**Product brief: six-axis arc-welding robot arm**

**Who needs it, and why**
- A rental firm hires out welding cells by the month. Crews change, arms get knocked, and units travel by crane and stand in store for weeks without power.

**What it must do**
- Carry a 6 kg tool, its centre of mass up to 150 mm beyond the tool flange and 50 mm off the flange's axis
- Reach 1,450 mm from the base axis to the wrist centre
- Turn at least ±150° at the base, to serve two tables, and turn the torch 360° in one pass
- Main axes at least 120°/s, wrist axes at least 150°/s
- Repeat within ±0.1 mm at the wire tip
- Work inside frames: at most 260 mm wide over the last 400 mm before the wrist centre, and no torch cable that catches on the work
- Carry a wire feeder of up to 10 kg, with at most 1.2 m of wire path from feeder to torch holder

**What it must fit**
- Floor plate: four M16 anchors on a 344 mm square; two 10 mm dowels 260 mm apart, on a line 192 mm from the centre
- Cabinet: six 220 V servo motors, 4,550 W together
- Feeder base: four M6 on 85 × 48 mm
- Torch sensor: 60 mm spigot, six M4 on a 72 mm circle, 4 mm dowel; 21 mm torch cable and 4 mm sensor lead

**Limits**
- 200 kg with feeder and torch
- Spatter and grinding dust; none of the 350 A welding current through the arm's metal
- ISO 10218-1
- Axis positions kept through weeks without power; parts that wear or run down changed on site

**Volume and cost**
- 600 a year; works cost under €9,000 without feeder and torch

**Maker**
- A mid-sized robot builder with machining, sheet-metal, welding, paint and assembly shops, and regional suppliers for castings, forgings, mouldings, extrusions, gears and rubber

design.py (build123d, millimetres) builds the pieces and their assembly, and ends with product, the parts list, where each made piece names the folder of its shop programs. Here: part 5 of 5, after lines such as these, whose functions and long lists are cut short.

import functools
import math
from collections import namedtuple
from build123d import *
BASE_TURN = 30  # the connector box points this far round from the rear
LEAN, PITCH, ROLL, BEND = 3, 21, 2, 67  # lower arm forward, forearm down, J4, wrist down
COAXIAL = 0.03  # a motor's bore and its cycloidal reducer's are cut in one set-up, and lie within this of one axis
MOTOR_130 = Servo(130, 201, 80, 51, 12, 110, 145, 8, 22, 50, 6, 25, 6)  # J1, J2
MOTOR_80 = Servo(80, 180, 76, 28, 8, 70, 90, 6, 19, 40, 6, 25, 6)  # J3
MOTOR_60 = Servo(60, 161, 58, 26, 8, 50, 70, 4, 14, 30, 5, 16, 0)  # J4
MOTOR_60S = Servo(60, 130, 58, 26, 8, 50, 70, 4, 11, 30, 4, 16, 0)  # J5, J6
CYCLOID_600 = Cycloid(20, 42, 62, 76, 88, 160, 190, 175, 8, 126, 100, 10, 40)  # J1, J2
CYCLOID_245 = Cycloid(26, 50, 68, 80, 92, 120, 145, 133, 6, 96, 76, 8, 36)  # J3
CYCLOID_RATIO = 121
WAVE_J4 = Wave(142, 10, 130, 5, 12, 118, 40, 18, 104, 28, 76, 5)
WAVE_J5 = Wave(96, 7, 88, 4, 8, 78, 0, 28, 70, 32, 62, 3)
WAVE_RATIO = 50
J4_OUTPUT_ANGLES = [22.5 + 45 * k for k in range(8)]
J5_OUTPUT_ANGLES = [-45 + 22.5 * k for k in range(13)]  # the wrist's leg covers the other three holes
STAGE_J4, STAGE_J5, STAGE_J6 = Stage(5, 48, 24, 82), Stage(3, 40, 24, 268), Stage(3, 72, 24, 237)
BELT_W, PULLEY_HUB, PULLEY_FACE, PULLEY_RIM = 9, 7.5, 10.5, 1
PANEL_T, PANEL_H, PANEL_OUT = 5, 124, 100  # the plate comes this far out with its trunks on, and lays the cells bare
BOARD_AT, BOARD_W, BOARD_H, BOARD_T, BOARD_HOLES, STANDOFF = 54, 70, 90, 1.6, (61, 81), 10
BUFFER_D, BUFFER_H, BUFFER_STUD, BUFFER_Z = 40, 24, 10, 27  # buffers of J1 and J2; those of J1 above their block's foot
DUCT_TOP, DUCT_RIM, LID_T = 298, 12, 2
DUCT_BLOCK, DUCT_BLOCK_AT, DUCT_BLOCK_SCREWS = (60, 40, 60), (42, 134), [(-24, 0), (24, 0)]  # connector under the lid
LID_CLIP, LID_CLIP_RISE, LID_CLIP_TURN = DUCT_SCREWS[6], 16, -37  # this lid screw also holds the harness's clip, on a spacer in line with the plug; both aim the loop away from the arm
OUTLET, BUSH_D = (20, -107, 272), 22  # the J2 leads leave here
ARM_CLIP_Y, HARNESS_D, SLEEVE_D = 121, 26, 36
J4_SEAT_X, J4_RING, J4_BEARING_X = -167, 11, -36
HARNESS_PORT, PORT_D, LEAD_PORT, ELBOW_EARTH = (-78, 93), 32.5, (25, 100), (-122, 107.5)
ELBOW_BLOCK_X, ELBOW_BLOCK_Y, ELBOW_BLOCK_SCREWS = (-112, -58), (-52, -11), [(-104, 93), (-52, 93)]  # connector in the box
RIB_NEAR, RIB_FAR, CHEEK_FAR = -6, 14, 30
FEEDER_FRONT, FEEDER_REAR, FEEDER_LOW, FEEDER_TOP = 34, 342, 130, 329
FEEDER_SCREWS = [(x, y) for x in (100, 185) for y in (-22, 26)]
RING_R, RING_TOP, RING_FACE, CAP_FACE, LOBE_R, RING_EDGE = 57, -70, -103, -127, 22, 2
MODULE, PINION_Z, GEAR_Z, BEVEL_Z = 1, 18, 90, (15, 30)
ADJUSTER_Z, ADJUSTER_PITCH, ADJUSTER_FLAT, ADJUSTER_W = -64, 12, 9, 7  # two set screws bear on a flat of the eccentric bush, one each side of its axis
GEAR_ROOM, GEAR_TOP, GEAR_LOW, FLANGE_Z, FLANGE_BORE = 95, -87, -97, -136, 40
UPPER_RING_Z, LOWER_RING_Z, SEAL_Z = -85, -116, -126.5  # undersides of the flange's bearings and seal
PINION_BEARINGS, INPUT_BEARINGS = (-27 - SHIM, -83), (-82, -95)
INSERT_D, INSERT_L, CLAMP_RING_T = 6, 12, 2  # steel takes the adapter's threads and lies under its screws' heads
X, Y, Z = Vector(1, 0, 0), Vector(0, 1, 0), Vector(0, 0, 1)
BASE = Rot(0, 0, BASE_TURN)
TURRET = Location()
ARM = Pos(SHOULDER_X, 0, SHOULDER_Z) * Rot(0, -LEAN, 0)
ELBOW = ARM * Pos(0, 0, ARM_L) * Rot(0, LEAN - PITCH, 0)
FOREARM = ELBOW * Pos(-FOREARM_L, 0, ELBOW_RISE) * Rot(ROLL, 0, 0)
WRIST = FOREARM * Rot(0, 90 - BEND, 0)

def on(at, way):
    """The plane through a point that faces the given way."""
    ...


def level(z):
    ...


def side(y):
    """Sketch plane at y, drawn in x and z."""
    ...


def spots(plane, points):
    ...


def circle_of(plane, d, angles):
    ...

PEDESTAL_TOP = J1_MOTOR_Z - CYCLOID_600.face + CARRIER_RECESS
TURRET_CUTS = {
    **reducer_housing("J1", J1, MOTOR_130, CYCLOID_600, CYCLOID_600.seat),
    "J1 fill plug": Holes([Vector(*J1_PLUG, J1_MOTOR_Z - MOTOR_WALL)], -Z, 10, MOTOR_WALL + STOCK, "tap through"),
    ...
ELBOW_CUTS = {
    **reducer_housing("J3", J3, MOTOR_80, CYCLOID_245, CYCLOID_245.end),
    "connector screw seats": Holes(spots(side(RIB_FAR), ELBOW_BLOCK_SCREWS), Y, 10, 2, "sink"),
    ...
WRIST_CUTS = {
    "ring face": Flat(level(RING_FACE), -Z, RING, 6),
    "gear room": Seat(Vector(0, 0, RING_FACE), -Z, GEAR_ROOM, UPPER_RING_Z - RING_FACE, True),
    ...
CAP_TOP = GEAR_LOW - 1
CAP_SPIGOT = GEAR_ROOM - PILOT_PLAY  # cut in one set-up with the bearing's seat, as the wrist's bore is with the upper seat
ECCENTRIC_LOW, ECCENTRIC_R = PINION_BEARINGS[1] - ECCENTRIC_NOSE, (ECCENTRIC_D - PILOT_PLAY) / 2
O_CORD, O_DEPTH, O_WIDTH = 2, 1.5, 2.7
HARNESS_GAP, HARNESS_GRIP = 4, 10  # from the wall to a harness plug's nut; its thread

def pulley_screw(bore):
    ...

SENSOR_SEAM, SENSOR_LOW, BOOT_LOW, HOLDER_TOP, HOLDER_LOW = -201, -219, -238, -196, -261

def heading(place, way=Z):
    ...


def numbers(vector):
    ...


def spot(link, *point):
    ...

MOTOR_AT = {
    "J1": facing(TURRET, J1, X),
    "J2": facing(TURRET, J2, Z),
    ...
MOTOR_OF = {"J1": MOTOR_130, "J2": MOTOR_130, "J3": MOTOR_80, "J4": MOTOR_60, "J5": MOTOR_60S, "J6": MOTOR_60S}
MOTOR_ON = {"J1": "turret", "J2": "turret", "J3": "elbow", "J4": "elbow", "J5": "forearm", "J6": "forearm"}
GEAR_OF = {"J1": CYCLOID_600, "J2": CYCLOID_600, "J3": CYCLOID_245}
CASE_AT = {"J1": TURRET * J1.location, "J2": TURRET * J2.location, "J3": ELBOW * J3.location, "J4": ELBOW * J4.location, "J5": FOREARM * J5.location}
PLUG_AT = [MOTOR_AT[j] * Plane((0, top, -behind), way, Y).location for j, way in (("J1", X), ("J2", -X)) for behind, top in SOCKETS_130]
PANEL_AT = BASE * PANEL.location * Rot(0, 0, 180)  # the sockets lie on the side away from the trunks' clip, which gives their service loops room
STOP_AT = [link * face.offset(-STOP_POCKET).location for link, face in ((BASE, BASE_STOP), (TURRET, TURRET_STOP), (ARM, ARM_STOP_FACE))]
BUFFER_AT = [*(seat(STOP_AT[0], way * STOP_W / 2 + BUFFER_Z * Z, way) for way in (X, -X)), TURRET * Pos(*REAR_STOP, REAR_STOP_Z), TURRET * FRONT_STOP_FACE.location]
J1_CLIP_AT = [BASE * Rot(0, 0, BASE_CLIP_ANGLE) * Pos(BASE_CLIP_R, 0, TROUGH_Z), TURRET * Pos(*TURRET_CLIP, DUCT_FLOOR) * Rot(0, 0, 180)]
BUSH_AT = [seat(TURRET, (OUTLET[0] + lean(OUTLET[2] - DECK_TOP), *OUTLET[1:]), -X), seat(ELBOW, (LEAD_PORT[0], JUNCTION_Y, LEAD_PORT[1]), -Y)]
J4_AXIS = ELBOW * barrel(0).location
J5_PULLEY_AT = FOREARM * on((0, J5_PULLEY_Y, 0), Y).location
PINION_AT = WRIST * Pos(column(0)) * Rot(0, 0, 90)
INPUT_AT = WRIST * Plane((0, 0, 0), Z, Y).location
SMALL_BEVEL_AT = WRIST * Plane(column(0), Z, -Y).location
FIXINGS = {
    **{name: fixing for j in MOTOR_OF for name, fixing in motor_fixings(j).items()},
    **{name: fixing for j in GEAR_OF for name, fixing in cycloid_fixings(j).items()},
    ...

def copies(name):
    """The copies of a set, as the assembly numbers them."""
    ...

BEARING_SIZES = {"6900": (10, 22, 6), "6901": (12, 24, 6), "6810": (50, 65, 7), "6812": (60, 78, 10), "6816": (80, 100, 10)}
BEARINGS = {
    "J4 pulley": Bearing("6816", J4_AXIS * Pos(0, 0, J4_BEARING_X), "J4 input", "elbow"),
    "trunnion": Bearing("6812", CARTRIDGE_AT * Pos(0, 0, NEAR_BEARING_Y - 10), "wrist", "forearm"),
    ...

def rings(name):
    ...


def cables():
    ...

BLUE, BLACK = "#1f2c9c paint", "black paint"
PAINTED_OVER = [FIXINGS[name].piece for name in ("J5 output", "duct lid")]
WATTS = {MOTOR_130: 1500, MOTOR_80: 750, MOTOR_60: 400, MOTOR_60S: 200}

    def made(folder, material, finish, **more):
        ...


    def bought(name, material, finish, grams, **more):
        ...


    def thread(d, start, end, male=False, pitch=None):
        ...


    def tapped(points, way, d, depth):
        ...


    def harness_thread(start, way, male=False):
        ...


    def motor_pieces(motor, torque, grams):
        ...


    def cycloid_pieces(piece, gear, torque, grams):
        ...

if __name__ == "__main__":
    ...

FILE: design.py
    def wave_pieces(j, wave, kind, angles, grams):
        name = f"strain wave reducer {WAVE_RATIO}:1, {kind}, with crossed roller bearing and seals"
        holes = tapped(circle_of(level(wave.face), wave.output_circle, angles), Z, wave.output_screw, 2.6 * wave.output_screw)
        return {f"{j} reducer case": bought(name, "steel", "steel", grams[0]), f"{j} flexspline": bought(name, "steel", "ground steel", grams[1], threads=holes), f"{j} wave generator": bought(name, "steel", "ground steel", grams[2])}

    def pulley(pitch, teeth, bore, grams):
        return bought(f"timing pulley HTD {pitch}M, {teeth} teeth, {BELT_W} mm belt, bore {bore} with keyway", "aluminium", "aluminium", grams, threads=tapped([pulley_screw(bore).origin], Y, 4, 6))

    def belt(stage, grams):
        return bought(f"timing belt round-tooth {stage.pitch} mm, {BELT_W} wide, endless, {stage.belt * stage.pitch} long, {stage.belt} teeth", "rubber", "black rubber", grams, flexible=True)

    def thin_bearing(size, load, grams):
        name = "thin section bearing {} x {} x {}, radial, {} kN".format(*BEARING_SIZES[size], load)
        return {f"Bearing {size} {ring} ring": bought(name, "bearing steel", "ground steel", g) for ring, g in zip(("inner", "outer"), grams)}

    def small_part(piece):
        kind, size = piece.rsplit(" ", 1) if " " in piece else (piece, "")
        if kind == "Key":
            key, length = map(int, size.split("x"))
            return bought(f"parallel key DIN6885 A {key} x {key} x {length}, steel C45", "steel C45", "steel", round(0.0075 * key * key * length, 1))
        if kind == "Grease":
            return bought("screw plug DIN908 M10x1, steel, hexagon socket 5, with captive sealing ring", "mild steel S235", BLUE, 7.3, threads=[thread(10, Vector(), -8 * Z, True)])
        if kind == "Wide washer":
            return bought("large washer ISO 7093-1 M6, 6.4 x 18 x 1.6, 300 HV", "steel", "zinc steel", 2.8)
        if kind == "Thread insert":
            return bought(f"slotted threaded insert, M4 inside, M{INSERT_D} outside, {INSERT_L} long, steel", "steel", "zinc steel", 1.4,
                          threads=[thread(INSERT_D, Vector(), -INSERT_L * Z, True), *tapped([Vector()], Z, 4, INSERT_L)])
        if kind == "Standoff":
            return bought("male-female hexagon standoff M3 x 10 + 5, 5.5 across flats, brass", "brass", "brass", 2.3, threads=[thread(3, Vector(), -5 * Z, True), *tapped([Z * STANDOFF], Z, 3, 6)])
        standard = {"Screw": f"ISO4762 {size}", "Set screw": f"ISO4026 {size}", "Nut": f"ISO4032 {size}", "Washer": f"ISO7089 {size}", "Dowel": f"ISO2338 {size}", "O-ring": f"ORING {size}x{O_CORD}"}[kind]
        return {"bought": standard, **({"finish": BLUE if piece in PAINTED_OVER else "blackened steel"} if "crew" in kind else {})}

    def wall(bore):
        """A point half way down a bore's wall."""
        return numbers(on(bore.at, bore.way).from_local_coords((bore.d / 2, 0, -bore.depth / 2)))

    def reducer_seat(cuts, j):
        """A point on a reducer's seat, between two of its screws."""
        first, second, *_ = cuts[f"{j} case screws"].points
        return numbers((first + second) / 2)

    def drive_housing(cuts, first, second, cycloids):
        """The bores that centre each motor's input gear in its reducer, measured from the first reducer's seat and bore and from the second's seat."""
        return {"datums": [reducer_seat(cuts, first), wall(cuts[f"{first} reducer bore"]), reducer_seat(cuts, second)],
                "features": [{"at": wall(cuts[f"{j} {bore} bore"]), "size": "H7", "position": 2 * COAXIAL} for j in cycloids for bore in ("motor", "reducer")]}

    def motor_copy(j, part):
        return f"Motor {WATTS[MOTOR_OF[j]]} W {part}-{2 if j in ('J2', 'J6') else 1}"

    def motor_copies(j, parts=("case", "stator", "brake", "encoder")):
        return [motor_copy(j, part) for part in parts]

    def cycloid_copy(j, part):
        return f"J3 reducer {part}-1" if j == "J3" else f"Large reducer {part}-{j[1]}"

    def body(name, *own):
        return [*own, *(c for key, fixing in FIXINGS.items() if fixing.body == name for c in copies(key)),
                *(ring for key, bearing in BEARINGS.items() for ring, carrier in zip(rings(key), bearing[2:]) if carrier == name),
                *(c for j in MOTOR_ON if MOTOR_ON[j] == name for c in motor_copies(j)), *(motor_copy(j, "rotor") for j in MOTOR_ON if name == f"{j} rotor")]

    def hinge(name, parent, child, place, way, limits=None):
        return {"name": name, "type": "hinge", "on": parent, "moves": child, "at": numbers(place.position), "axis": numbers(heading(place, way)), **({"range": limits} if limits else {})}

    def put(names, place=Location(), way=Z, travel=60):
        return {"put": [names] if isinstance(names, str) else names, "from": numbers(heading(place, way)), "travel": travel}

    def lead(names, place, *moves):
        return {"put": [names] if isinstance(names, str) else names, "path": [numbers(heading(place, move)) for move in moves]}

    def fit(name, travel=55, way=Z):
        """A set of screws or rings, each along its own axis."""
        return put(copies(name), FIXINGS[name].places[0], way, travel)

    def fit_each(name):
        return [put(copy, at, Z, 15) for copy, at in zip(copies(name), FIXINGS[name].places)]

    def group(name, first, *steps):
        return {"group": name, "steps": [{"put": [first] if isinstance(first, str) else first}, *steps]}

    def wound(names):  # an endless belt is slipped over its pulleys while the motor's plate is slid in
        return {"put": names, "in_place": "wound"}

    def motor_group(j, *steps):
        return group(f"{j} motor", [*motor_copies(j), motor_copy(j, "rotor")], *steps)

    def cycloid_steps(j):
        """Reducer and motor into their housing."""
        case = CASE_AT[j]
        return [group(f"{j} reducer", [cycloid_copy(j, part) for part in ("case", "carrier", "input gear")], fit(f"{j} case ring", 20, -Z), fit(f"{j} face ring", 10)),
                put(f"@{j} reducer", case, Z, 100), fit(f"{j} case"),
                motor_group(j, fit(f"{j} motor key", 10), fit(f"{j} motor ring", 60)), put(f"@{j} motor", case, -Z, 240), fit(f"{j} motor", 220), fit(f"{j} input")]

    def wrist_motor_steps(j, n):
        """The motor is plugged in outside its window, and its leads fold into the tube as it goes in."""
        at = MOTOR_AT[j]
        return [motor_group(j, fit(f"{j} motor key", 10), put(f"Wrist motor plate-{n}", at, Z, 35), fit(f"{j} motor", 15), put(f"Wrist motor pulley-{n}", at, Z, 30), fit(f"{j} motor pulley", 10)),
                put(f"@{j} motor", at, Z, 170), fit(f"{j} plate washers", 30), fit(f"{j} plate", 40), wound([f"{j} belt-1"])]

    FEEDER = "four-roll MIG feeder unit, 24 V 100 W gear motor, with gas valve and encoder"
    SENSOR = "torch collision sensor for hollow wrists, 24 V break contact, with torch holder"
    TORCH = "air-cooled MIG torch neck 350 A, with contact tip and gas nozzle"
    FEEDER_COPIES = ["Feeder case-1", "Feeder lid-1", "Feeder drive-1", "Feeder latch-1", "Feeder vent-1"]
    FEEDER_BUSHES = [f"Insulating bush-{k + 1}" for k in range(len(FEEDER_SCREWS))]
    SENSOR_COPIES = ["Collision sensor-1", "Sensor ring-1", "Sensor boot-1", "Torch holder-1"]
    TORCH_COPIES = ["Torch nut-1", "Torch neck-1", "Nozzle seat-1", "Gas nozzle-1"]
    J4_UNIT, J5_UNIT = ([f"{j} reducer case-1", f"{j} flexspline-1", f"{j} wave generator-1"] for j in ("J4", "J5"))

    product = {
        "name": "Six-axis hollow-wrist arc-welding robot, 1450 mm, 6 kg",
        "yearly": 600,
        "pieces": {
            "Base": made("base", "ductile iron", BLUE),
            "Connector plate": made("connector_plate", "mild steel S235", "zinc steel"),
            "Battery board": made("battery_board", "FR4", "green"),
            "Stop block": made("stop_block", "steel C45", BLUE),
            "Buffer block": made("buffer_block", "steel C45", BLUE),
            "Turret": made("turret", "ductile iron", BLUE),
            "Duct lid": made("duct_lid", "steel DC01", BLUE),
            "Lower arm": made("lower_arm", "ductile iron", BLUE),
            "Sleeve bracket": made("sleeve_bracket", "mild steel S235", BLUE),
            "Elbow": made("elbow", "aluminium A356", BLUE),
            "Junction lid": made("junction_lid", "steel DC01", BLUE),
            "Belt lid": made("belt_lid", "aluminium 5052-H32", BLUE),
            "Belt cover": made("belt_cover", "aluminium 5052-H32", BLUE),
            "Guard tube": made("guard_tube", "aluminium 6061-T6", "aluminium"),
            "Torch conduit": made("torch_conduit", "phenolic laminate", "black plastic"),
            "Guard flange": made("guard_flange", "aluminium 6061-T6", "aluminium"),
            "J4 pulley shaft": made("j4_pulley_shaft", "aluminium 6061-T6", "aluminium"),
            "J4 motor plate": made("j4_motor_plate", "mild steel S235", "zinc steel"),
            "Feeder bracket": made("feeder_bracket", "structural steel S355", BLACK),
            "Feeder insulator": made("feeder_insulator", "phenolic laminate", "black plastic"),
            "Forearm": made("forearm", "aluminium A356", BLUE),
            "Spatter shield": made("spatter_shield", "silicone", "black rubber"),
            "Guard bush": made("guard_bush", "acetal (POM)", "black plastic"),
            "Wrist motor plate": made("wrist_motor_plate", "mild steel S235", "zinc steel"),
            "Far cover": made("far_cover", "aluminium A356", BLUE),
            "Near cover": made("near_cover", "aluminium A356", BLUE),
            "Wrist body": made("wrist_body", "aluminium A356", BLUE),
            "Trunnion cartridge": made("cartridge", "steel C45", "blackened steel"),
            "Cartridge shim": made("cartridge_shim", "stainless spring steel 301", "stainless steel"),
            "Eccentric bush": made("eccentric_bush", "steel C45", "steel"),
            "J6 input shaft": made("input_shaft", "steel C45", "steel"),
            "Pinion shaft": made("pinion_shaft", "case-hardening steel 16MnCr5", "ground steel"),
            "Flange": made("flange", "case-hardening steel 16MnCr5", "blackened steel"),
            "Wrist cap": made("wrist_cap", "aluminium 6061-T6", "black anodised"),
            "Torch adapter": made("torch_adapter", "phenolic laminate", "black plastic"),
            "Clamp ring": made("clamp_ring", "steel DC01", "zinc steel"),
            **motor_pieces(MOTOR_130, "7.2 N m at 2000 rpm, 3000 rpm at most", (2800, 3000, 2000, 1300, 400)),
            **motor_pieces(MOTOR_80, "2.4 N m at 3000 rpm", (950, 1150, 800, 450, 150)),
            **motor_pieces(MOTOR_60, "1.27 N m at 3000 rpm, 5000 rpm at most", (500, 560, 420, 240, 80)),
            **motor_pieces(MOTOR_60S, "0.64 N m at 3000 rpm", (420, 400, 300, 200, 80)),
            **cycloid_pieces("Large reducer", CYCLOID_600, 600, (3400, 5900, 350)),
            **cycloid_pieces("J3 reducer", CYCLOID_245, 245, (1600, 2900, 250)),
            **wave_pieces("J4", WAVE_J4, "57 mm hollow shaft, 43 N m", J4_OUTPUT_ANGLES, (1700, 700, 700)),
            **wave_pieces("J5", WAVE_J5, "input shaft, 25 N m", J5_OUTPUT_ANGLES, (500, 400, 150)),
            "J4 motor pulley": pulley(STAGE_J4.pitch, STAGE_J4.driver, MOTOR_60.shaft, 36),
            "Pulley spacer": bought("support ring DIN 988 S 14 x 20 x 1.5", "spring steel", "steel", 1.9),
            "Wrist motor pulley": pulley(STAGE_J5.pitch, STAGE_J5.driver, MOTOR_60S.shaft, 16),
            "J5 pulley": pulley(STAGE_J5.pitch, STAGE_J5.driven, 10, 42),
            "J6 pulley": pulley(STAGE_J6.pitch, STAGE_J6.driven, 10, 125),
            "J4 belt": belt(STAGE_J4, 13),
            "J5 belt": belt(STAGE_J5, 17),
            "J6 belt": belt(STAGE_J6, 15),
            "Small bevel gear": bought("bevel gear module 1, 15 teeth, bore 6 with pin hole, hardened steel, lapped with its mate", "hardened steel", "steel", 9),
            "Spring pin": bought("slotted spring pin ISO 8752 2 x 12, heavy duty, 2.82 kN", "spring steel", "blackened spring steel", 0.2),
            "Bevel shim": bought("shim ring DIN 988 10 x 16 x 0.5, stocked in steps of 0.05", "spring steel", "steel", 0.5),
            "Large bevel gear": bought("bevel gear module 1, 30 teeth, bore 10 with keyway, hardened steel, lapped with its mate", "hardened steel", "steel", 43),
            **{f"Bearing {size} {ring} ring": {"bought": f"BEARING {size}"} for size in ("6900", "6901") for ring in ("inner", "outer")},
            **thin_bearing("6810", 6.1, (21, 31)),
            **thin_bearing("6812", 11.4, (43, 61)),
            **thin_bearing("6816", 15, (62, 88)),
            "Circlip 80": bought("shaft circlip DIN 471 80 x 2.5, groove 76.5 x 2.65", "spring steel", "blackened spring steel", 30),
            "Circlip 30": bought("shaft circlip DIN 471 30 x 1.5, groove 28.6 x 1.6", "spring steel", "blackened spring steel", 3.3),
            "Circlip 10": bought("shaft circlip DIN 471 10 x 1, groove 9.6 x 1.1", "spring steel", "blackened spring steel", 0.4),
            "Shaft seal": bought("rotary shaft seal 58 x 75 x 8, type A, nbr", "rubber", "black rubber", 28),
            "Upper shaft seal": bought("rotary shaft seal 48 x 62 x 6, type A, nbr", "rubber", "black rubber", 15),
            "Sealing cap": bought("sealing end cap 32 x 7, nbr on steel", "rubber", "black rubber", 8),
            "Grommet": bought("closed rubber grommet for a 25 mm hole, 2 mm panel, pierced for a 7 mm lead", "rubber", "black rubber", 3, flexible=True),
            "Cable bush": bought(f"rubber cable grommet for a {BUSH_D} mm hole, push-in, {BUSH_D - 5} mm bore", "rubber", "black rubber", 5, flexible=True),
            "Stop buffer": bought("conical stop buffer 40 x 24, polyurethane 90 Shore A on a steel plate with stud M8 x 10", "TPU", "black rubber", 55, threads=[thread(8, Vector(), -BUFFER_STUD * Z, True)]),
            "Drain elbow": bought("push-in swivel elbow, taper thread M10x1, for 8 mm tube", "brass", "nickel", 30, threads=[thread(10, Vector(), -8 * Z, True)]),
            "Drain fitting": bought("push-in straight fitting, taper thread M10x1, for 8 mm tube", "brass", "nickel", 19, threads=[thread(10, Vector(), -8 * Z, True)]),
            "Insulating bush": bought("insulating shoulder bush for M6, 9 x 7.5, collar 22 x 3", "PA6-GF30", "black plastic", 1.8),
            "Edge trim": bought("rubber edge trim, U section for a 9 mm wall, 850 long", "rubber", "black rubber", 48, flexible=True),
            "Cable tie": bought("cable tie 2.5 x 100, cut short", "PA6", "black plastic", 0.3, flexible=True),
            "Lead tie": bought("cable tie 2.5 x 150, cut short", "PA6", "black plastic", 0.3, flexible=True),
            "Shim": bought("shim ring 72 x 77.8 x 0.5, stocked in steps of 0.05", "spring steel", "steel", 2.7),
            "Harness clip": bought(f"P-clip DIN 3016, {HARNESS_D} mm, rubber lined", "steel", "black rubber", 20),
            "Clip spacer": bought(f"round spacer for M5, 5.3 x 12 x {LID_CLIP_RISE}, steel", "steel", "zinc steel", 11.4),
            "Sleeve clip": bought(f"P-clip DIN 3016, {SLEEVE_D} mm, rubber lined", "steel", "black rubber", 27),
            "Power socket": bought("heavy-duty rectangular connector size 16B, bulkhead housing with keyed modular insert, 6 poles 690 V 40 A, 12 poles 500 V 16 A and earth", "aluminium", "grey paint", 250),
            "Signal socket": bought("heavy-duty rectangular connector size 10B, bulkhead housing with keyed insert, 42 poles and earth, 250 V 10 A", "aluminium", "grey paint", 190),
            "Earth terminal": bought("ring terminal M5, 2.5 mm2", "copper", "tin", 1.5),
            "Duct connector": bought("modular harness connector block with keyed plugs and a round socket M32, 6 poles 690 V 40 A, the other power poles 500 V 16 A", "PA6", "grey plastic", 220,
                                     threads=[*tapped(spots(Plane.XY, DUCT_BLOCK_SCREWS), Z, 4, 10), harness_thread((LID_T + HARNESS_GAP) * Z, Z, True)]),
            "Elbow connector": bought("modular harness connector block with keyed plugs and a round socket M32, 500 V 16 A", "PA6", "grey plastic", 130,
                                      threads=[*tapped(spots(side(RIB_FAR - 6), ELBOW_BLOCK_SCREWS), Y, 4, 10), harness_thread(Vector(HARNESS_PORT[0], RIB_FAR + HARNESS_GAP, HARNESS_PORT[1]), Y, True)]),
            **{piece: bought(f"circular hybrid plug M32, {kind}, keyed, sealed, with cable clamp, 12 poles 500 V 16 A, 28 poles 3 A and earth", "aluminium", "#2c302c paint", grams, threads=[harness_thread(Vector(), Z)])
               for piece, kind, grams in (("Harness plug", "straight", 120), ("Angled harness plug", "right-angled", 160))},
            "Angled plug": bought("circular servo plug M25, right-angled, keyed, 500 V 22 A", "aluminium", "#2c302c paint", 110, threads=[thread(25, Vector(), 10 * Z, pitch=1.5)]),
            "Feeder case": bought(FEEDER, "steel", BLACK, 2600, threads=tapped(spots(level(FEEDER_LOW), FEEDER_SCREWS), -Z, 6, 10)),
            "Feeder lid": bought(FEEDER, "steel", "#e0342c paint", 1100),
            "Feeder drive": bought(FEEDER, "aluminium", "aluminium", 2700),
            "Feeder latch": bought(FEEDER, "ABS", "black plastic", 6),
            "Feeder vent": bought(FEEDER, "steel", "zinc steel", 20),
            "Collision sensor": bought(SENSOR, "aluminium", "aluminium", 480),
            "Sensor ring": bought(SENSOR, "aluminium", "aluminium", 180),
            "Sensor boot": bought(SENSOR, "rubber", "black rubber", 28),
            "Torch holder": bought(SENSOR, "aluminium", "aluminium", 320, threads=[thread(24, Z * HOLDER_LOW, Z * (HOLDER_LOW - 12), True, 1.5)]),
            "Torch nut": bought(TORCH, "brass", "brass", 110, threads=[thread(24, Z * HOLDER_LOW, Z * (HOLDER_LOW - 13), pitch=1.5)]),
            "Torch neck": bought(TORCH, "copper", "black plastic", 170),
            "Nozzle seat": bought(TORCH, "brass", "brass", 100),
            "Gas nozzle": bought(TORCH, "copper", "nickel", 62),
            **{fixing.piece: small_part(fixing.piece) for fixing in FIXINGS.values()},
        },
        "bodies": {
            "base": body("base", "Base-1", cycloid_copy("J1", "carrier")),
            "turret": body("turret", "Turret-1", "Duct lid-1", "Duct connector-1", "Angled harness plug-1", "Harness clip-3", "Clip spacer-1", "Grommet-1", "Cable bush-1", "Earth terminal-2", "Earth terminal-5", "Sleeve clip-3",
                           "Stop block-1", "Stop buffer-3", "Stop buffer-4", cycloid_copy("J1", "case"), cycloid_copy("J2", "case"), *(f"Angled plug-{k}" for k in (1, 2, 3, 4))),
            "arm": body("arm", "Lower arm-1", "Stop block-2", "Earth terminal-6", "Harness clip-1", "Harness clip-2", "Sleeve bracket-1", "Sleeve clip-1", cycloid_copy("J2", "carrier"), cycloid_copy("J3", "carrier")),
            "elbow": body("elbow", "Elbow-1", "Elbow connector-1", "Cable bush-2", "Harness plug-1", "Earth terminal-3", "Junction lid-1", "Belt lid-1", "Belt cover-1", "Guard tube-1", "Guard flange-1", "Lead tie-1",
                          "Torch conduit-1", "Circlip 30-1", "Circlip 30-2", "J4 motor plate-1", "J4 belt-1", "Feeder bracket-1", "Feeder insulator-1", *FEEDER_BUSHES, cycloid_copy("J3", "case"), J4_UNIT[0], *FEEDER_COPIES),
            "forearm": body("forearm", "Forearm-1", "Spatter shield-1", "Guard bush-1", "Cable tie-1", "Earth terminal-4", "Far cover-1", "Near cover-1", "Wrist motor plate-1", "Wrist motor plate-2", "J5 belt-1", "J6 belt-1", J4_UNIT[1], J5_UNIT[0]),
            "wrist": body("wrist", "Wrist body-1", "Trunnion cartridge-1", "Cartridge shim-1", "Eccentric bush-1", "Wrist cap-1", "Shim-1", "Shaft seal-1", "Upper shaft seal-1", "Sealing cap-1", J5_UNIT[1]),
            "flange": body("flange", "Flange-1", "Torch adapter-1", "Clamp ring-1", *SENSOR_COPIES, *TORCH_COPIES),
            **{f"{j} rotor": body(f"{j} rotor", cycloid_copy(j, "input gear")) for j in GEAR_OF},
            "J4 rotor": body("J4 rotor", "Pulley spacer-1", "J4 motor pulley-1"),
            "J5 rotor": body("J5 rotor", "Wrist motor pulley-1"),
            "J6 rotor": body("J6 rotor", "Wrist motor pulley-2"),
            "J4 input": body("J4 input", "J4 pulley shaft-1", "Circlip 80-1", J4_UNIT[2]),
            "J5 input": body("J5 input", "J5 pulley-1", J5_UNIT[2]),
            "J6 input": body("J6 input", "J6 input shaft-1", "J6 pulley-1", "Small bevel gear-1", "Spring pin-1", "Circlip 10-1"),
            "J6 pinion": body("J6 pinion", "Pinion shaft-1", "Large bevel gear-1", "Bevel shim-1", "Circlip 10-2"),
        },
        "joins": [
            ["Guard tube-1", "Guard flange-1", "press"],
            ["Lead tie-1", "Guard flange-1", "tie"],
            ["Spatter shield-1", "Forearm-1", "snap"],
            ["Spring pin-1", "J6 input shaft-1", "press"],
            ["Spring pin-1", "Small bevel gear-1", "press"],
            ["Grommet-1", "Duct lid-1", "snap"],
            ["Edge trim-1", "Base-1", "snap"],
            ["Cable bush-1", "Turret-1", "snap"],
            ["Cable bush-2", "Elbow-1", "press"],
            ["Guard bush-1", "Forearm-1", "press"],  # tie holes down; the J4 reducer shuts its collar in
            ["Cable tie-1", "Guard bush-1", "tie"],
            ["Shaft seal-1", "Wrist cap-1", "press"],
            ["Upper shaft seal-1", "Wrist body-1", "press"],
            ["Sealing cap-1", "Wrist body-1", "press"],
            ["Circlip 80-1", "J4 pulley shaft-1", "snap"],
            ["Circlip 30-1", "Torch conduit-1", "snap"],
            ["Circlip 30-2", "Torch conduit-1", "snap"],
            ["Circlip 10-1", "J6 input shaft-1", "snap"],
            ["Circlip 10-2", "Pinion shaft-1", "snap"],
            *([copies(name)[0], piece, "press"] for name, piece in (("J1 dowel", "Base-1"), ("J2 dowel", "Lower arm-1"), ("J3 dowel", "Lower arm-1"), ("J4 dowel", "Forearm-1"), ("J5 dowel", "Wrist body-1"), ("cap dowel", "Wrist body-1"), ("tool dowel", "Flange-1"), ("sensor dowel", "Torch adapter-1"))),
            *([rings(name)[0], shaft, "press"] for name, shaft in {
                "J4 pulley": "J4 pulley shaft-1", "trunnion": "Trunnion cartridge-1", "input front": "J6 input shaft-1", "input rear": "J6 input shaft-1",
                "pinion top": "Pinion shaft-1", "pinion low": "Pinion shaft-1", "flange top": "Flange-1", "flange low": "Flange-1"}.items()),
            # J6's outer rings are set in retaining compound once the shims are chosen, so that its meshes keep their setting when the wrist is warm.
            # Those of the J4 pulley and the trunnion float along their axes, since a reducer locates each of these shafts.
            *([rings(name)[1], housing, "glue"] for name, housing in {
                "input front": "Trunnion cartridge-1", "input rear": "Trunnion cartridge-1", "pinion top": "Wrist body-1", "pinion low": "Eccentric bush-1",
                "flange top": "Wrist body-1", "flange low": "Wrist cap-1"}.items()),
        ],
        "joints": [
            hinge("J1", "base", "turret", TURRET * Pos(0, 0, PEDESTAL_TOP), Z, [BASE_TURN - 165, BASE_TURN + 165]),
            hinge("J2", "turret", "arm", ARM, Y, [LEAN - 150, LEAN + 80]),
            hinge("J3", "arm", "elbow", ELBOW, Y, [PITCH - LEAN - 75, PITCH - LEAN + 125]),
            hinge("J4", "elbow", "forearm", CASE_AT["J4"], -Z, [-ROLL - 170, -ROLL + 170]),
            hinge("J5", "forearm", "wrist", FOREARM, Y, [BEND - 140, BEND + 115]),
            hinge("J6", "wrist", "flange", WRIST * Pos(0, 0, LOWER_RING_Z), Z, [-220, 220]),
            *(hinge(f"{j} rotor", MOTOR_ON[j], f"{j} rotor", MOTOR_AT[j], Z) for j in MOTOR_AT),
            hinge("J4 input", "elbow", "J4 input", J4_AXIS * Pos(0, 0, J4_BEARING_X), Z),
            hinge("J5 input", "forearm", "J5 input", J5_PULLEY_AT, Z),
            hinge("J6 pinion", "wrist", "J6 pinion", PINION_AT * Pos(0, 0, PINION_BEARINGS[1]), Z),
            hinge("J6 input", "wrist", "J6 input", INPUT_AT * Pos(0, 0, INPUT_BEARINGS[0]), Z),
        ],
        "couples": [
            *({"follows": f"{j} rotor", "drive": j, "ratio": sign * CYCLOID_RATIO, "between": [cycloid_copy(j, "input gear"), cycloid_copy(j, "carrier")], "unit": True} for j, sign in (("J1", 1), ("J2", 1), ("J3", -1))),
            *({"follows": f"{j} input", "drive": j, "ratio": -WAVE_RATIO, "between": [unit[2], unit[1]], "unit": True} for j, unit in (("J4", J4_UNIT), ("J5", J5_UNIT))),
            {"follows": "J6 pinion", "drive": "J6", "ratio": -GEAR_Z / PINION_Z, "between": ["Pinion shaft-1", "Flange-1"]},
            {"follows": "J6 input", "drive": "J6 pinion", "ratio": -BEVEL_Z[1] / BEVEL_Z[0], "between": ["Small bevel gear-1", "Large bevel gear-1"]},
            {"follows": "J4 rotor", "drive": "J4 input", "between": ["J4 motor pulley-1", "J4 pulley shaft-1"], "belt": "J4 belt-1"},
            {"follows": "J5 rotor", "drive": "J5 input", "between": ["Wrist motor pulley-1", "J5 pulley-1"], "belt": "J5 belt-1"},
            {"follows": "J6 rotor", "drive": "J6 input", "between": ["Wrist motor pulley-2", "J6 pulley-1"], "belt": "J6 belt-1"},
        ],
        "drives": [{"joint": j, "by": motor_copies(j, ("stator", "rotor")), "rated": rated, "peak": peak, "speed": speed, "brake": True, **({"with": "J5"} if j == "J6" else {})}
                   for j, rated, peak, speed in (("J1", 600, 1500, 145), ("J2", 600, 1500, 133), ("J3", 230, 610, 145), ("J4", 43, 92, 217), ("J5", 25, 56, 172), ("J6", 9, 18, 500))],
        "tools": [{"on": "Flange-1", "at": spot(WRIST, 0, 0, FLANGE_Z), "payload_kg": 6}],
        # Supply, from the cabinet, which holds the fuses, the six drivers with their overload cut-outs, the brake relays and the two-channel stop circuit:
        #   drive rail, 3 x 220 V from each driver, by the power socket's 18 poles and the power trunk; every contact is rated above its motor's peak:
        #     J1 and J2 1500 W, 7.5 A, 22 A peak, 1.5 mm2, on the 40 A poles; J3 750 W, 4.2 A, 13 A peak, 1 mm2, on 16 A poles like
        #     J4 400 W, 2.8 A, 8.4 A peak, 0.5 mm2, and J5 and J6 200 W, 1.6 A, 4.8 A peak, 0.34 mm2
        #   brake rail, 24 V 4 A, one relay output a motor, by 12 poles of the signal socket and the signal trunk,
        #     then two cores of each motor's power lead: J1 and J2 0.9 A, J3 0.5 A, J4 to J6 0.3 A
        #   encoder rail, 5 V 0.15 A and a data pair from each driver, by 24 poles of the signal socket and the signal trunk, one encoder lead a motor
        #   backup rail, 3.6 V under 1 mA, from the battery board's two cells, by their diodes and a 100 mA fuse, into the signal trunk
        #   earth, from the power socket to a screw of its own on connector plate, duct lid, lower arm, elbow and forearm, and by a core of each power lead to its motor
        # The duct connector parts the trunks into the J1 and J2 leads and the arm's harness; the elbow connector parts that into the leads of J3 to J6.
        # From the welding source, in the sleeve: welding current 350 A, 50 mm2; shielding gas; 24 V 5 A for the feeder's motor, valve and encoder.
        # The work's return lead goes straight to the source. Wire, current and gas go on by the feeder, the torch cable and the torch,
        #   which are bought whole; their passages are not drawn
        # The torch adapter, and the plate and bushes under the feeder, insulate the welding circuit from the earthed robot.
        # The collision sensor's break contact reaches the stop circuit by its lead and the feeder's control lead.
        # A stop button on cabinet or pendant, or that contact, opens the drivers' contactor and the brake relays.
        "cables": cables(),
        "order": [
            group("turret", "Turret-1", *cycloid_steps("J1"), fit("J1 fill", 200), put("Stop block-1", STOP_AT[1]), fit("turret stop", 65),
                  *(put(f"Stop buffer-{k + 1}", BUFFER_AT[k], Z, 15) for k in (2, 3)),
                  lead("Sleeve clip-3", TURRET, 12 * Z, -8 * X, 80 * Z), fit("turret clip", 80), put("Cable bush-1", BUSH_AT[0], Z, 15)),
            group("column", "Base-1", fit("J1 dowel", 20), put("Buffer block-1"), fit("base stop", 65), *(put(f"Stop buffer-{k + 1}", BUFFER_AT[k], Z, 15) for k in (0, 1)),
                  lead("Drain fitting-1", BASE, -70 * Y, 150 * Z), fit("J1 drain", 15),
                  lead("Sleeve clip-2", J1_CLIP_AT[0], 10 * Z, -50 * X + 100 * Z, 80 * Z), fit("base clip", 180), put("Edge trim-1", travel=20),
                  put("@turret", travel=120), fit("J1 carrier"), put("Drain elbow-1", way=-Z, travel=100)),
            {"put": ["@column"]},
            group("panel", "Connector plate-1", put(["Power socket-1", "Signal socket-1"], PANEL_AT), fit("sockets"), put("Earth terminal-1", PANEL_AT, -Z), fit("earth"),
                  fit("standoffs"), put("Battery board-1", PANEL_AT, -Z), fit("board")),
            put("@panel", PANEL_AT, Z, PANEL_OUT), fit("panel"),
            group("duct lid", "Duct lid-1", put("Grommet-1"), put("Duct connector-1", way=-Z), fit("duct connector"),
                  put("Earth terminal-5"), fit("lid earth"), put("Earth terminal-2", way=-Z), fit("lid earth nut")),
            lead("Angled plug-1", TURRET, 11 * X, 80 * Z), put("@duct lid", travel=90), fit("duct lid"),
            put("Clip spacer-1"), put("Harness clip-3"), fit("lid clip washer"), fit("lid clip"), put("Angled harness plug-1"),
            fit("J2 plugs"), *cycloid_steps("J2"),
            *(put(f"Angled plug-{k + 1}", at, Z, 20) for k, at in enumerate(PLUG_AT) if k),
            group("arm", "Lower arm-1", fit("J2 dowel", 20), fit("J3 dowel", 20), fit("J2 and J3 outlets"), put("Stop block-2", STOP_AT[2]), fit("arm stop", 65),
                  put(["Harness clip-1", "Harness clip-2", "Sleeve bracket-1", "Earth terminal-6"], ARM, Y), fit("clips"), fit("sleeve bracket", 90), fit("arm earth"),
                  put("Sleeve clip-1", ARM), fit("sleeve clip washer"), fit("sleeve clip"), fit("sleeve clip nut", 20)),
            put("@arm", ARM, Y), fit("J2 carrier", 90),
            # Each bearing is pressed onto its shaft by the inner ring, and slides into its seat.
            group("elbow", "Elbow-1", fit("J3 plugs"), *cycloid_steps("J3"),
                  put("Earth terminal-3", ELBOW, -Y, 90), fit("elbow earth", 95), put("Elbow connector-1", ELBOW, -Y, 110), fit("elbow connector"), put("Harness plug-1", ELBOW, Y),
                  group("J4 pulley", "J4 pulley shaft-1", put(rings("J4 pulley"), ELBOW, X), put("Circlip 80-1", ELBOW, X)),
                  group("J4 reducer", J4_UNIT, put("@J4 pulley", ELBOW, X), *fit_each("J4 stub")),
                  put("@J4 reducer", ELBOW, -X, 210), fit("J4 case"),
                  put("J4 motor plate-1", ELBOW, X), fit("J4 plate washers"), fit("J4 plate"),
                  motor_group("J4", put("Pulley spacer-1", ELBOW, X, 30), fit("J4 motor key", 10), put("J4 motor pulley-1", ELBOW, X, 30), fit("J4 motor pulley", 10)), put("@J4 motor", ELBOW, -X), fit("J4 motor", 20), wound(["J4 belt-1"]),
                  group("guard", "Guard flange-1", put("Guard tube-1", ELBOW, -X, 10), {"put": ["Lead tie-1"], "in_place": "tied"}),  # the tie is drawn tight once the leads lie in it
                  put("@guard", ELBOW, X, 240), fit("guard flange"), put("Cable bush-2", ELBOW, -Y, 20)),
            put("@elbow", ELBOW, -Y, 110), fit("J3 carrier", 80),
            # The wrist's leads are tied to the guard bush on the bench, and drawn back through the guard tube as the forearm goes on.
            group("guard bush", "Guard bush-1", {"put": ["Cable tie-1"], "in_place": "tied"}),
            group("forearm", "Forearm-1", fit("J4 dowel", 20), put("@guard bush", FOREARM, X, 30), put("Earth terminal-4", FOREARM, -Y, 30), fit("forearm earth", 35)),
            put("@forearm", FOREARM, -X), lead(copies("J4 output"), FOREARM, -320 * X, -160 * Z), put("Spatter shield-1", FOREARM, -X, 90),
            put("Junction lid-1", ELBOW, -Y, 10), fit("junction lid", 20),
            group("conduit", "Torch conduit-1", put("Circlip 30-1", ELBOW, X, 20), put("Belt lid-1", ELBOW, X, 20), put("Circlip 30-2", ELBOW, X, 20)),
            put("@conduit", ELBOW, X, 480), fit("belt lid"),  # through the coil of the wrist's leads, and into the spatter shield
            group("wrist", "Wrist body-1", fit("J5 dowel", 20), fit("cap dowel", 20), *fit_each("J6 plugs"), put("Upper shaft seal-1", WRIST, -Z), put("Eccentric bush-1", WRIST, -Z),
                  group("pinion", "Pinion shaft-1", put(rings("pinion low"), WRIST, Z, 80)),
                  put("@pinion", WRIST, -Z, 110), put(rings("pinion top"), WRIST), put("Bevel shim-1", WRIST),
                  lead(copies("large bevel"), PINION_AT, 3 * X, 55 * Z), put("Large bevel gear-1", WRIST), put("Circlip 10-2", WRIST), put("Sealing cap-1", WRIST),  # over the bevel room's grease
                  group("flange", "Flange-1", put(rings("flange top"), WRIST), put(rings("flange low"), WRIST, -Z)), put("@flange", WRIST, -Z),
                  group("cap", "Wrist cap-1", put("Shim-1", WRIST)), put("@cap", WRIST, -Z), fit("wrist cap"),
                  fit("adjusters", 20),  # they set the spur pair, now that the flange runs in both its bearings
                  put("Shaft seal-1", WRIST, -Z), fit("tool dowel", 20)),  # the lower seal goes in last, over a fitting sleeve
            lead("@wrist", WRIST, -2.5 * Y, -160 * Z),
            group("J5 reducer", J5_UNIT, fit("J5 key", 10), put("J5 pulley-1", FOREARM, Y, 30), fit("J5 pulley", 10)),
            put("@J5 reducer", FOREARM, Y), fit("J5 output", 25),  # a long bit reaches these through the empty trunnion bore
            group("cartridge", "Trunnion cartridge-1", put(rings("trunnion"), WRIST, Y), put("Cartridge shim-1", WRIST, Y, 20),
                  group("input", "J6 input shaft-1", put(rings("input front"), WRIST, Y, 25), put("Small bevel gear-1", WRIST, Y, 15), put("Spring pin-1", SMALL_BEVEL_AT, X, 15)),
                  put("@input", WRIST, Y), put(rings("input rear"), WRIST, -Y), put("Circlip 10-1", WRIST, -Y, 30), fit("J6 key", 10)),
            put("@cartridge", WRIST, -Y), fit("cartridge"), fit("J5 case"),  # the reducer is screwed tight once the trunnion has centred it
            put("J6 pulley-1", WRIST, -Y, 30), fit("J6 pulley", 10),
            *wrist_motor_steps("J5", 1), *wrist_motor_steps("J6", 2),
            put("Far cover-1", FOREARM, Y, 20), fit("far cover", 20), put("Near cover-1", FOREARM, -Y, 20), fit("near cover", 20),
            put("Feeder bracket-1", ELBOW, X, 100), fit("bracket", 25), put("Feeder insulator-1", ELBOW, Z, 20), put(FEEDER_COPIES, ELBOW, Z, 160),
            put(FEEDER_BUSHES, ELBOW, -Z, 15), fit("feeder washers", 15), fit("feeder", 25), put("Belt cover-1", ELBOW, -Y, 130), fit("belt cover", 20),
            group("adapter", "Torch adapter-1", fit("inserts", 20), fit("sensor dowel", 20)), put("@adapter", WRIST, -Z), put("Clamp ring-1", WRIST, -Z), fit("adapter"),
            put(SENSOR_COPIES, WRIST, -Z), fit("sensor", 90), put(TORCH_COPIES, WRIST, -Z),
        ],

        "show": [
            {"move": {"J1": -25, "J2": 14, "J3": 14, "J4": 30, "J5": 10, "J6": -110}, "seconds": 1.2},
            {"move": {"J1": -22, "J2": -8, "J3": 4, "J4": 22, "J5": 6, "J6": -120}, "seconds": 0.8},
            {"move": {"J1": -8, "J2": -3, "J3": 1, "J4": 8, "J5": -4, "J6": -40}, "seconds": 1, "steady": True},
            {"move": {"J1": 8, "J2": -3, "J3": 1, "J4": -8, "J5": 4, "J6": 40}, "seconds": 1, "steady": True},
            {"move": {"J1": 22, "J2": -8, "J3": 4, "J4": -22, "J5": 6, "J6": 120}, "seconds": 1, "steady": True},
            {"move": {"J1": 0, "J2": 0, "J3": 0, "J4": 0, "J5": 0, "J6": 0}, "seconds": 1.2},
        ],
        "tolerances": {
            "Turret": drive_housing(TURRET_CUTS, "J1", "J2", cycloids=("J1", "J2")),
            "Elbow": drive_housing(ELBOW_CUTS, "J3", "J4", cycloids=("J3",)),
            "Wrist body": {"features": [{"at": wall(WRIST_CUTS["gear room"]), "size": "H6"}]},
            "Wrist cap": {"features": [{"at": numbers(Vector(CAP_SPIGOT / 2, 0, (RING_FACE + CAP_TOP) / 2)), "size": "js7"}]},
            "Eccentric bush": {"features": [{"at": numbers(Vector(-ECCENTRIC_R, 0, ADJUSTER_Z)), "size": "js7"}]},
        },
        "stands": False,
        "mounted": ["Base-1"],  # on four M16 anchors, inside a fenced cell
        "carries": [{"on": ["Feeder bracket-1"], "newtons": 100}],  # the 10 kg allowed on the elbow
        "spec": {"grams": 178000, "volts": 220, "watts": 4550},
    }
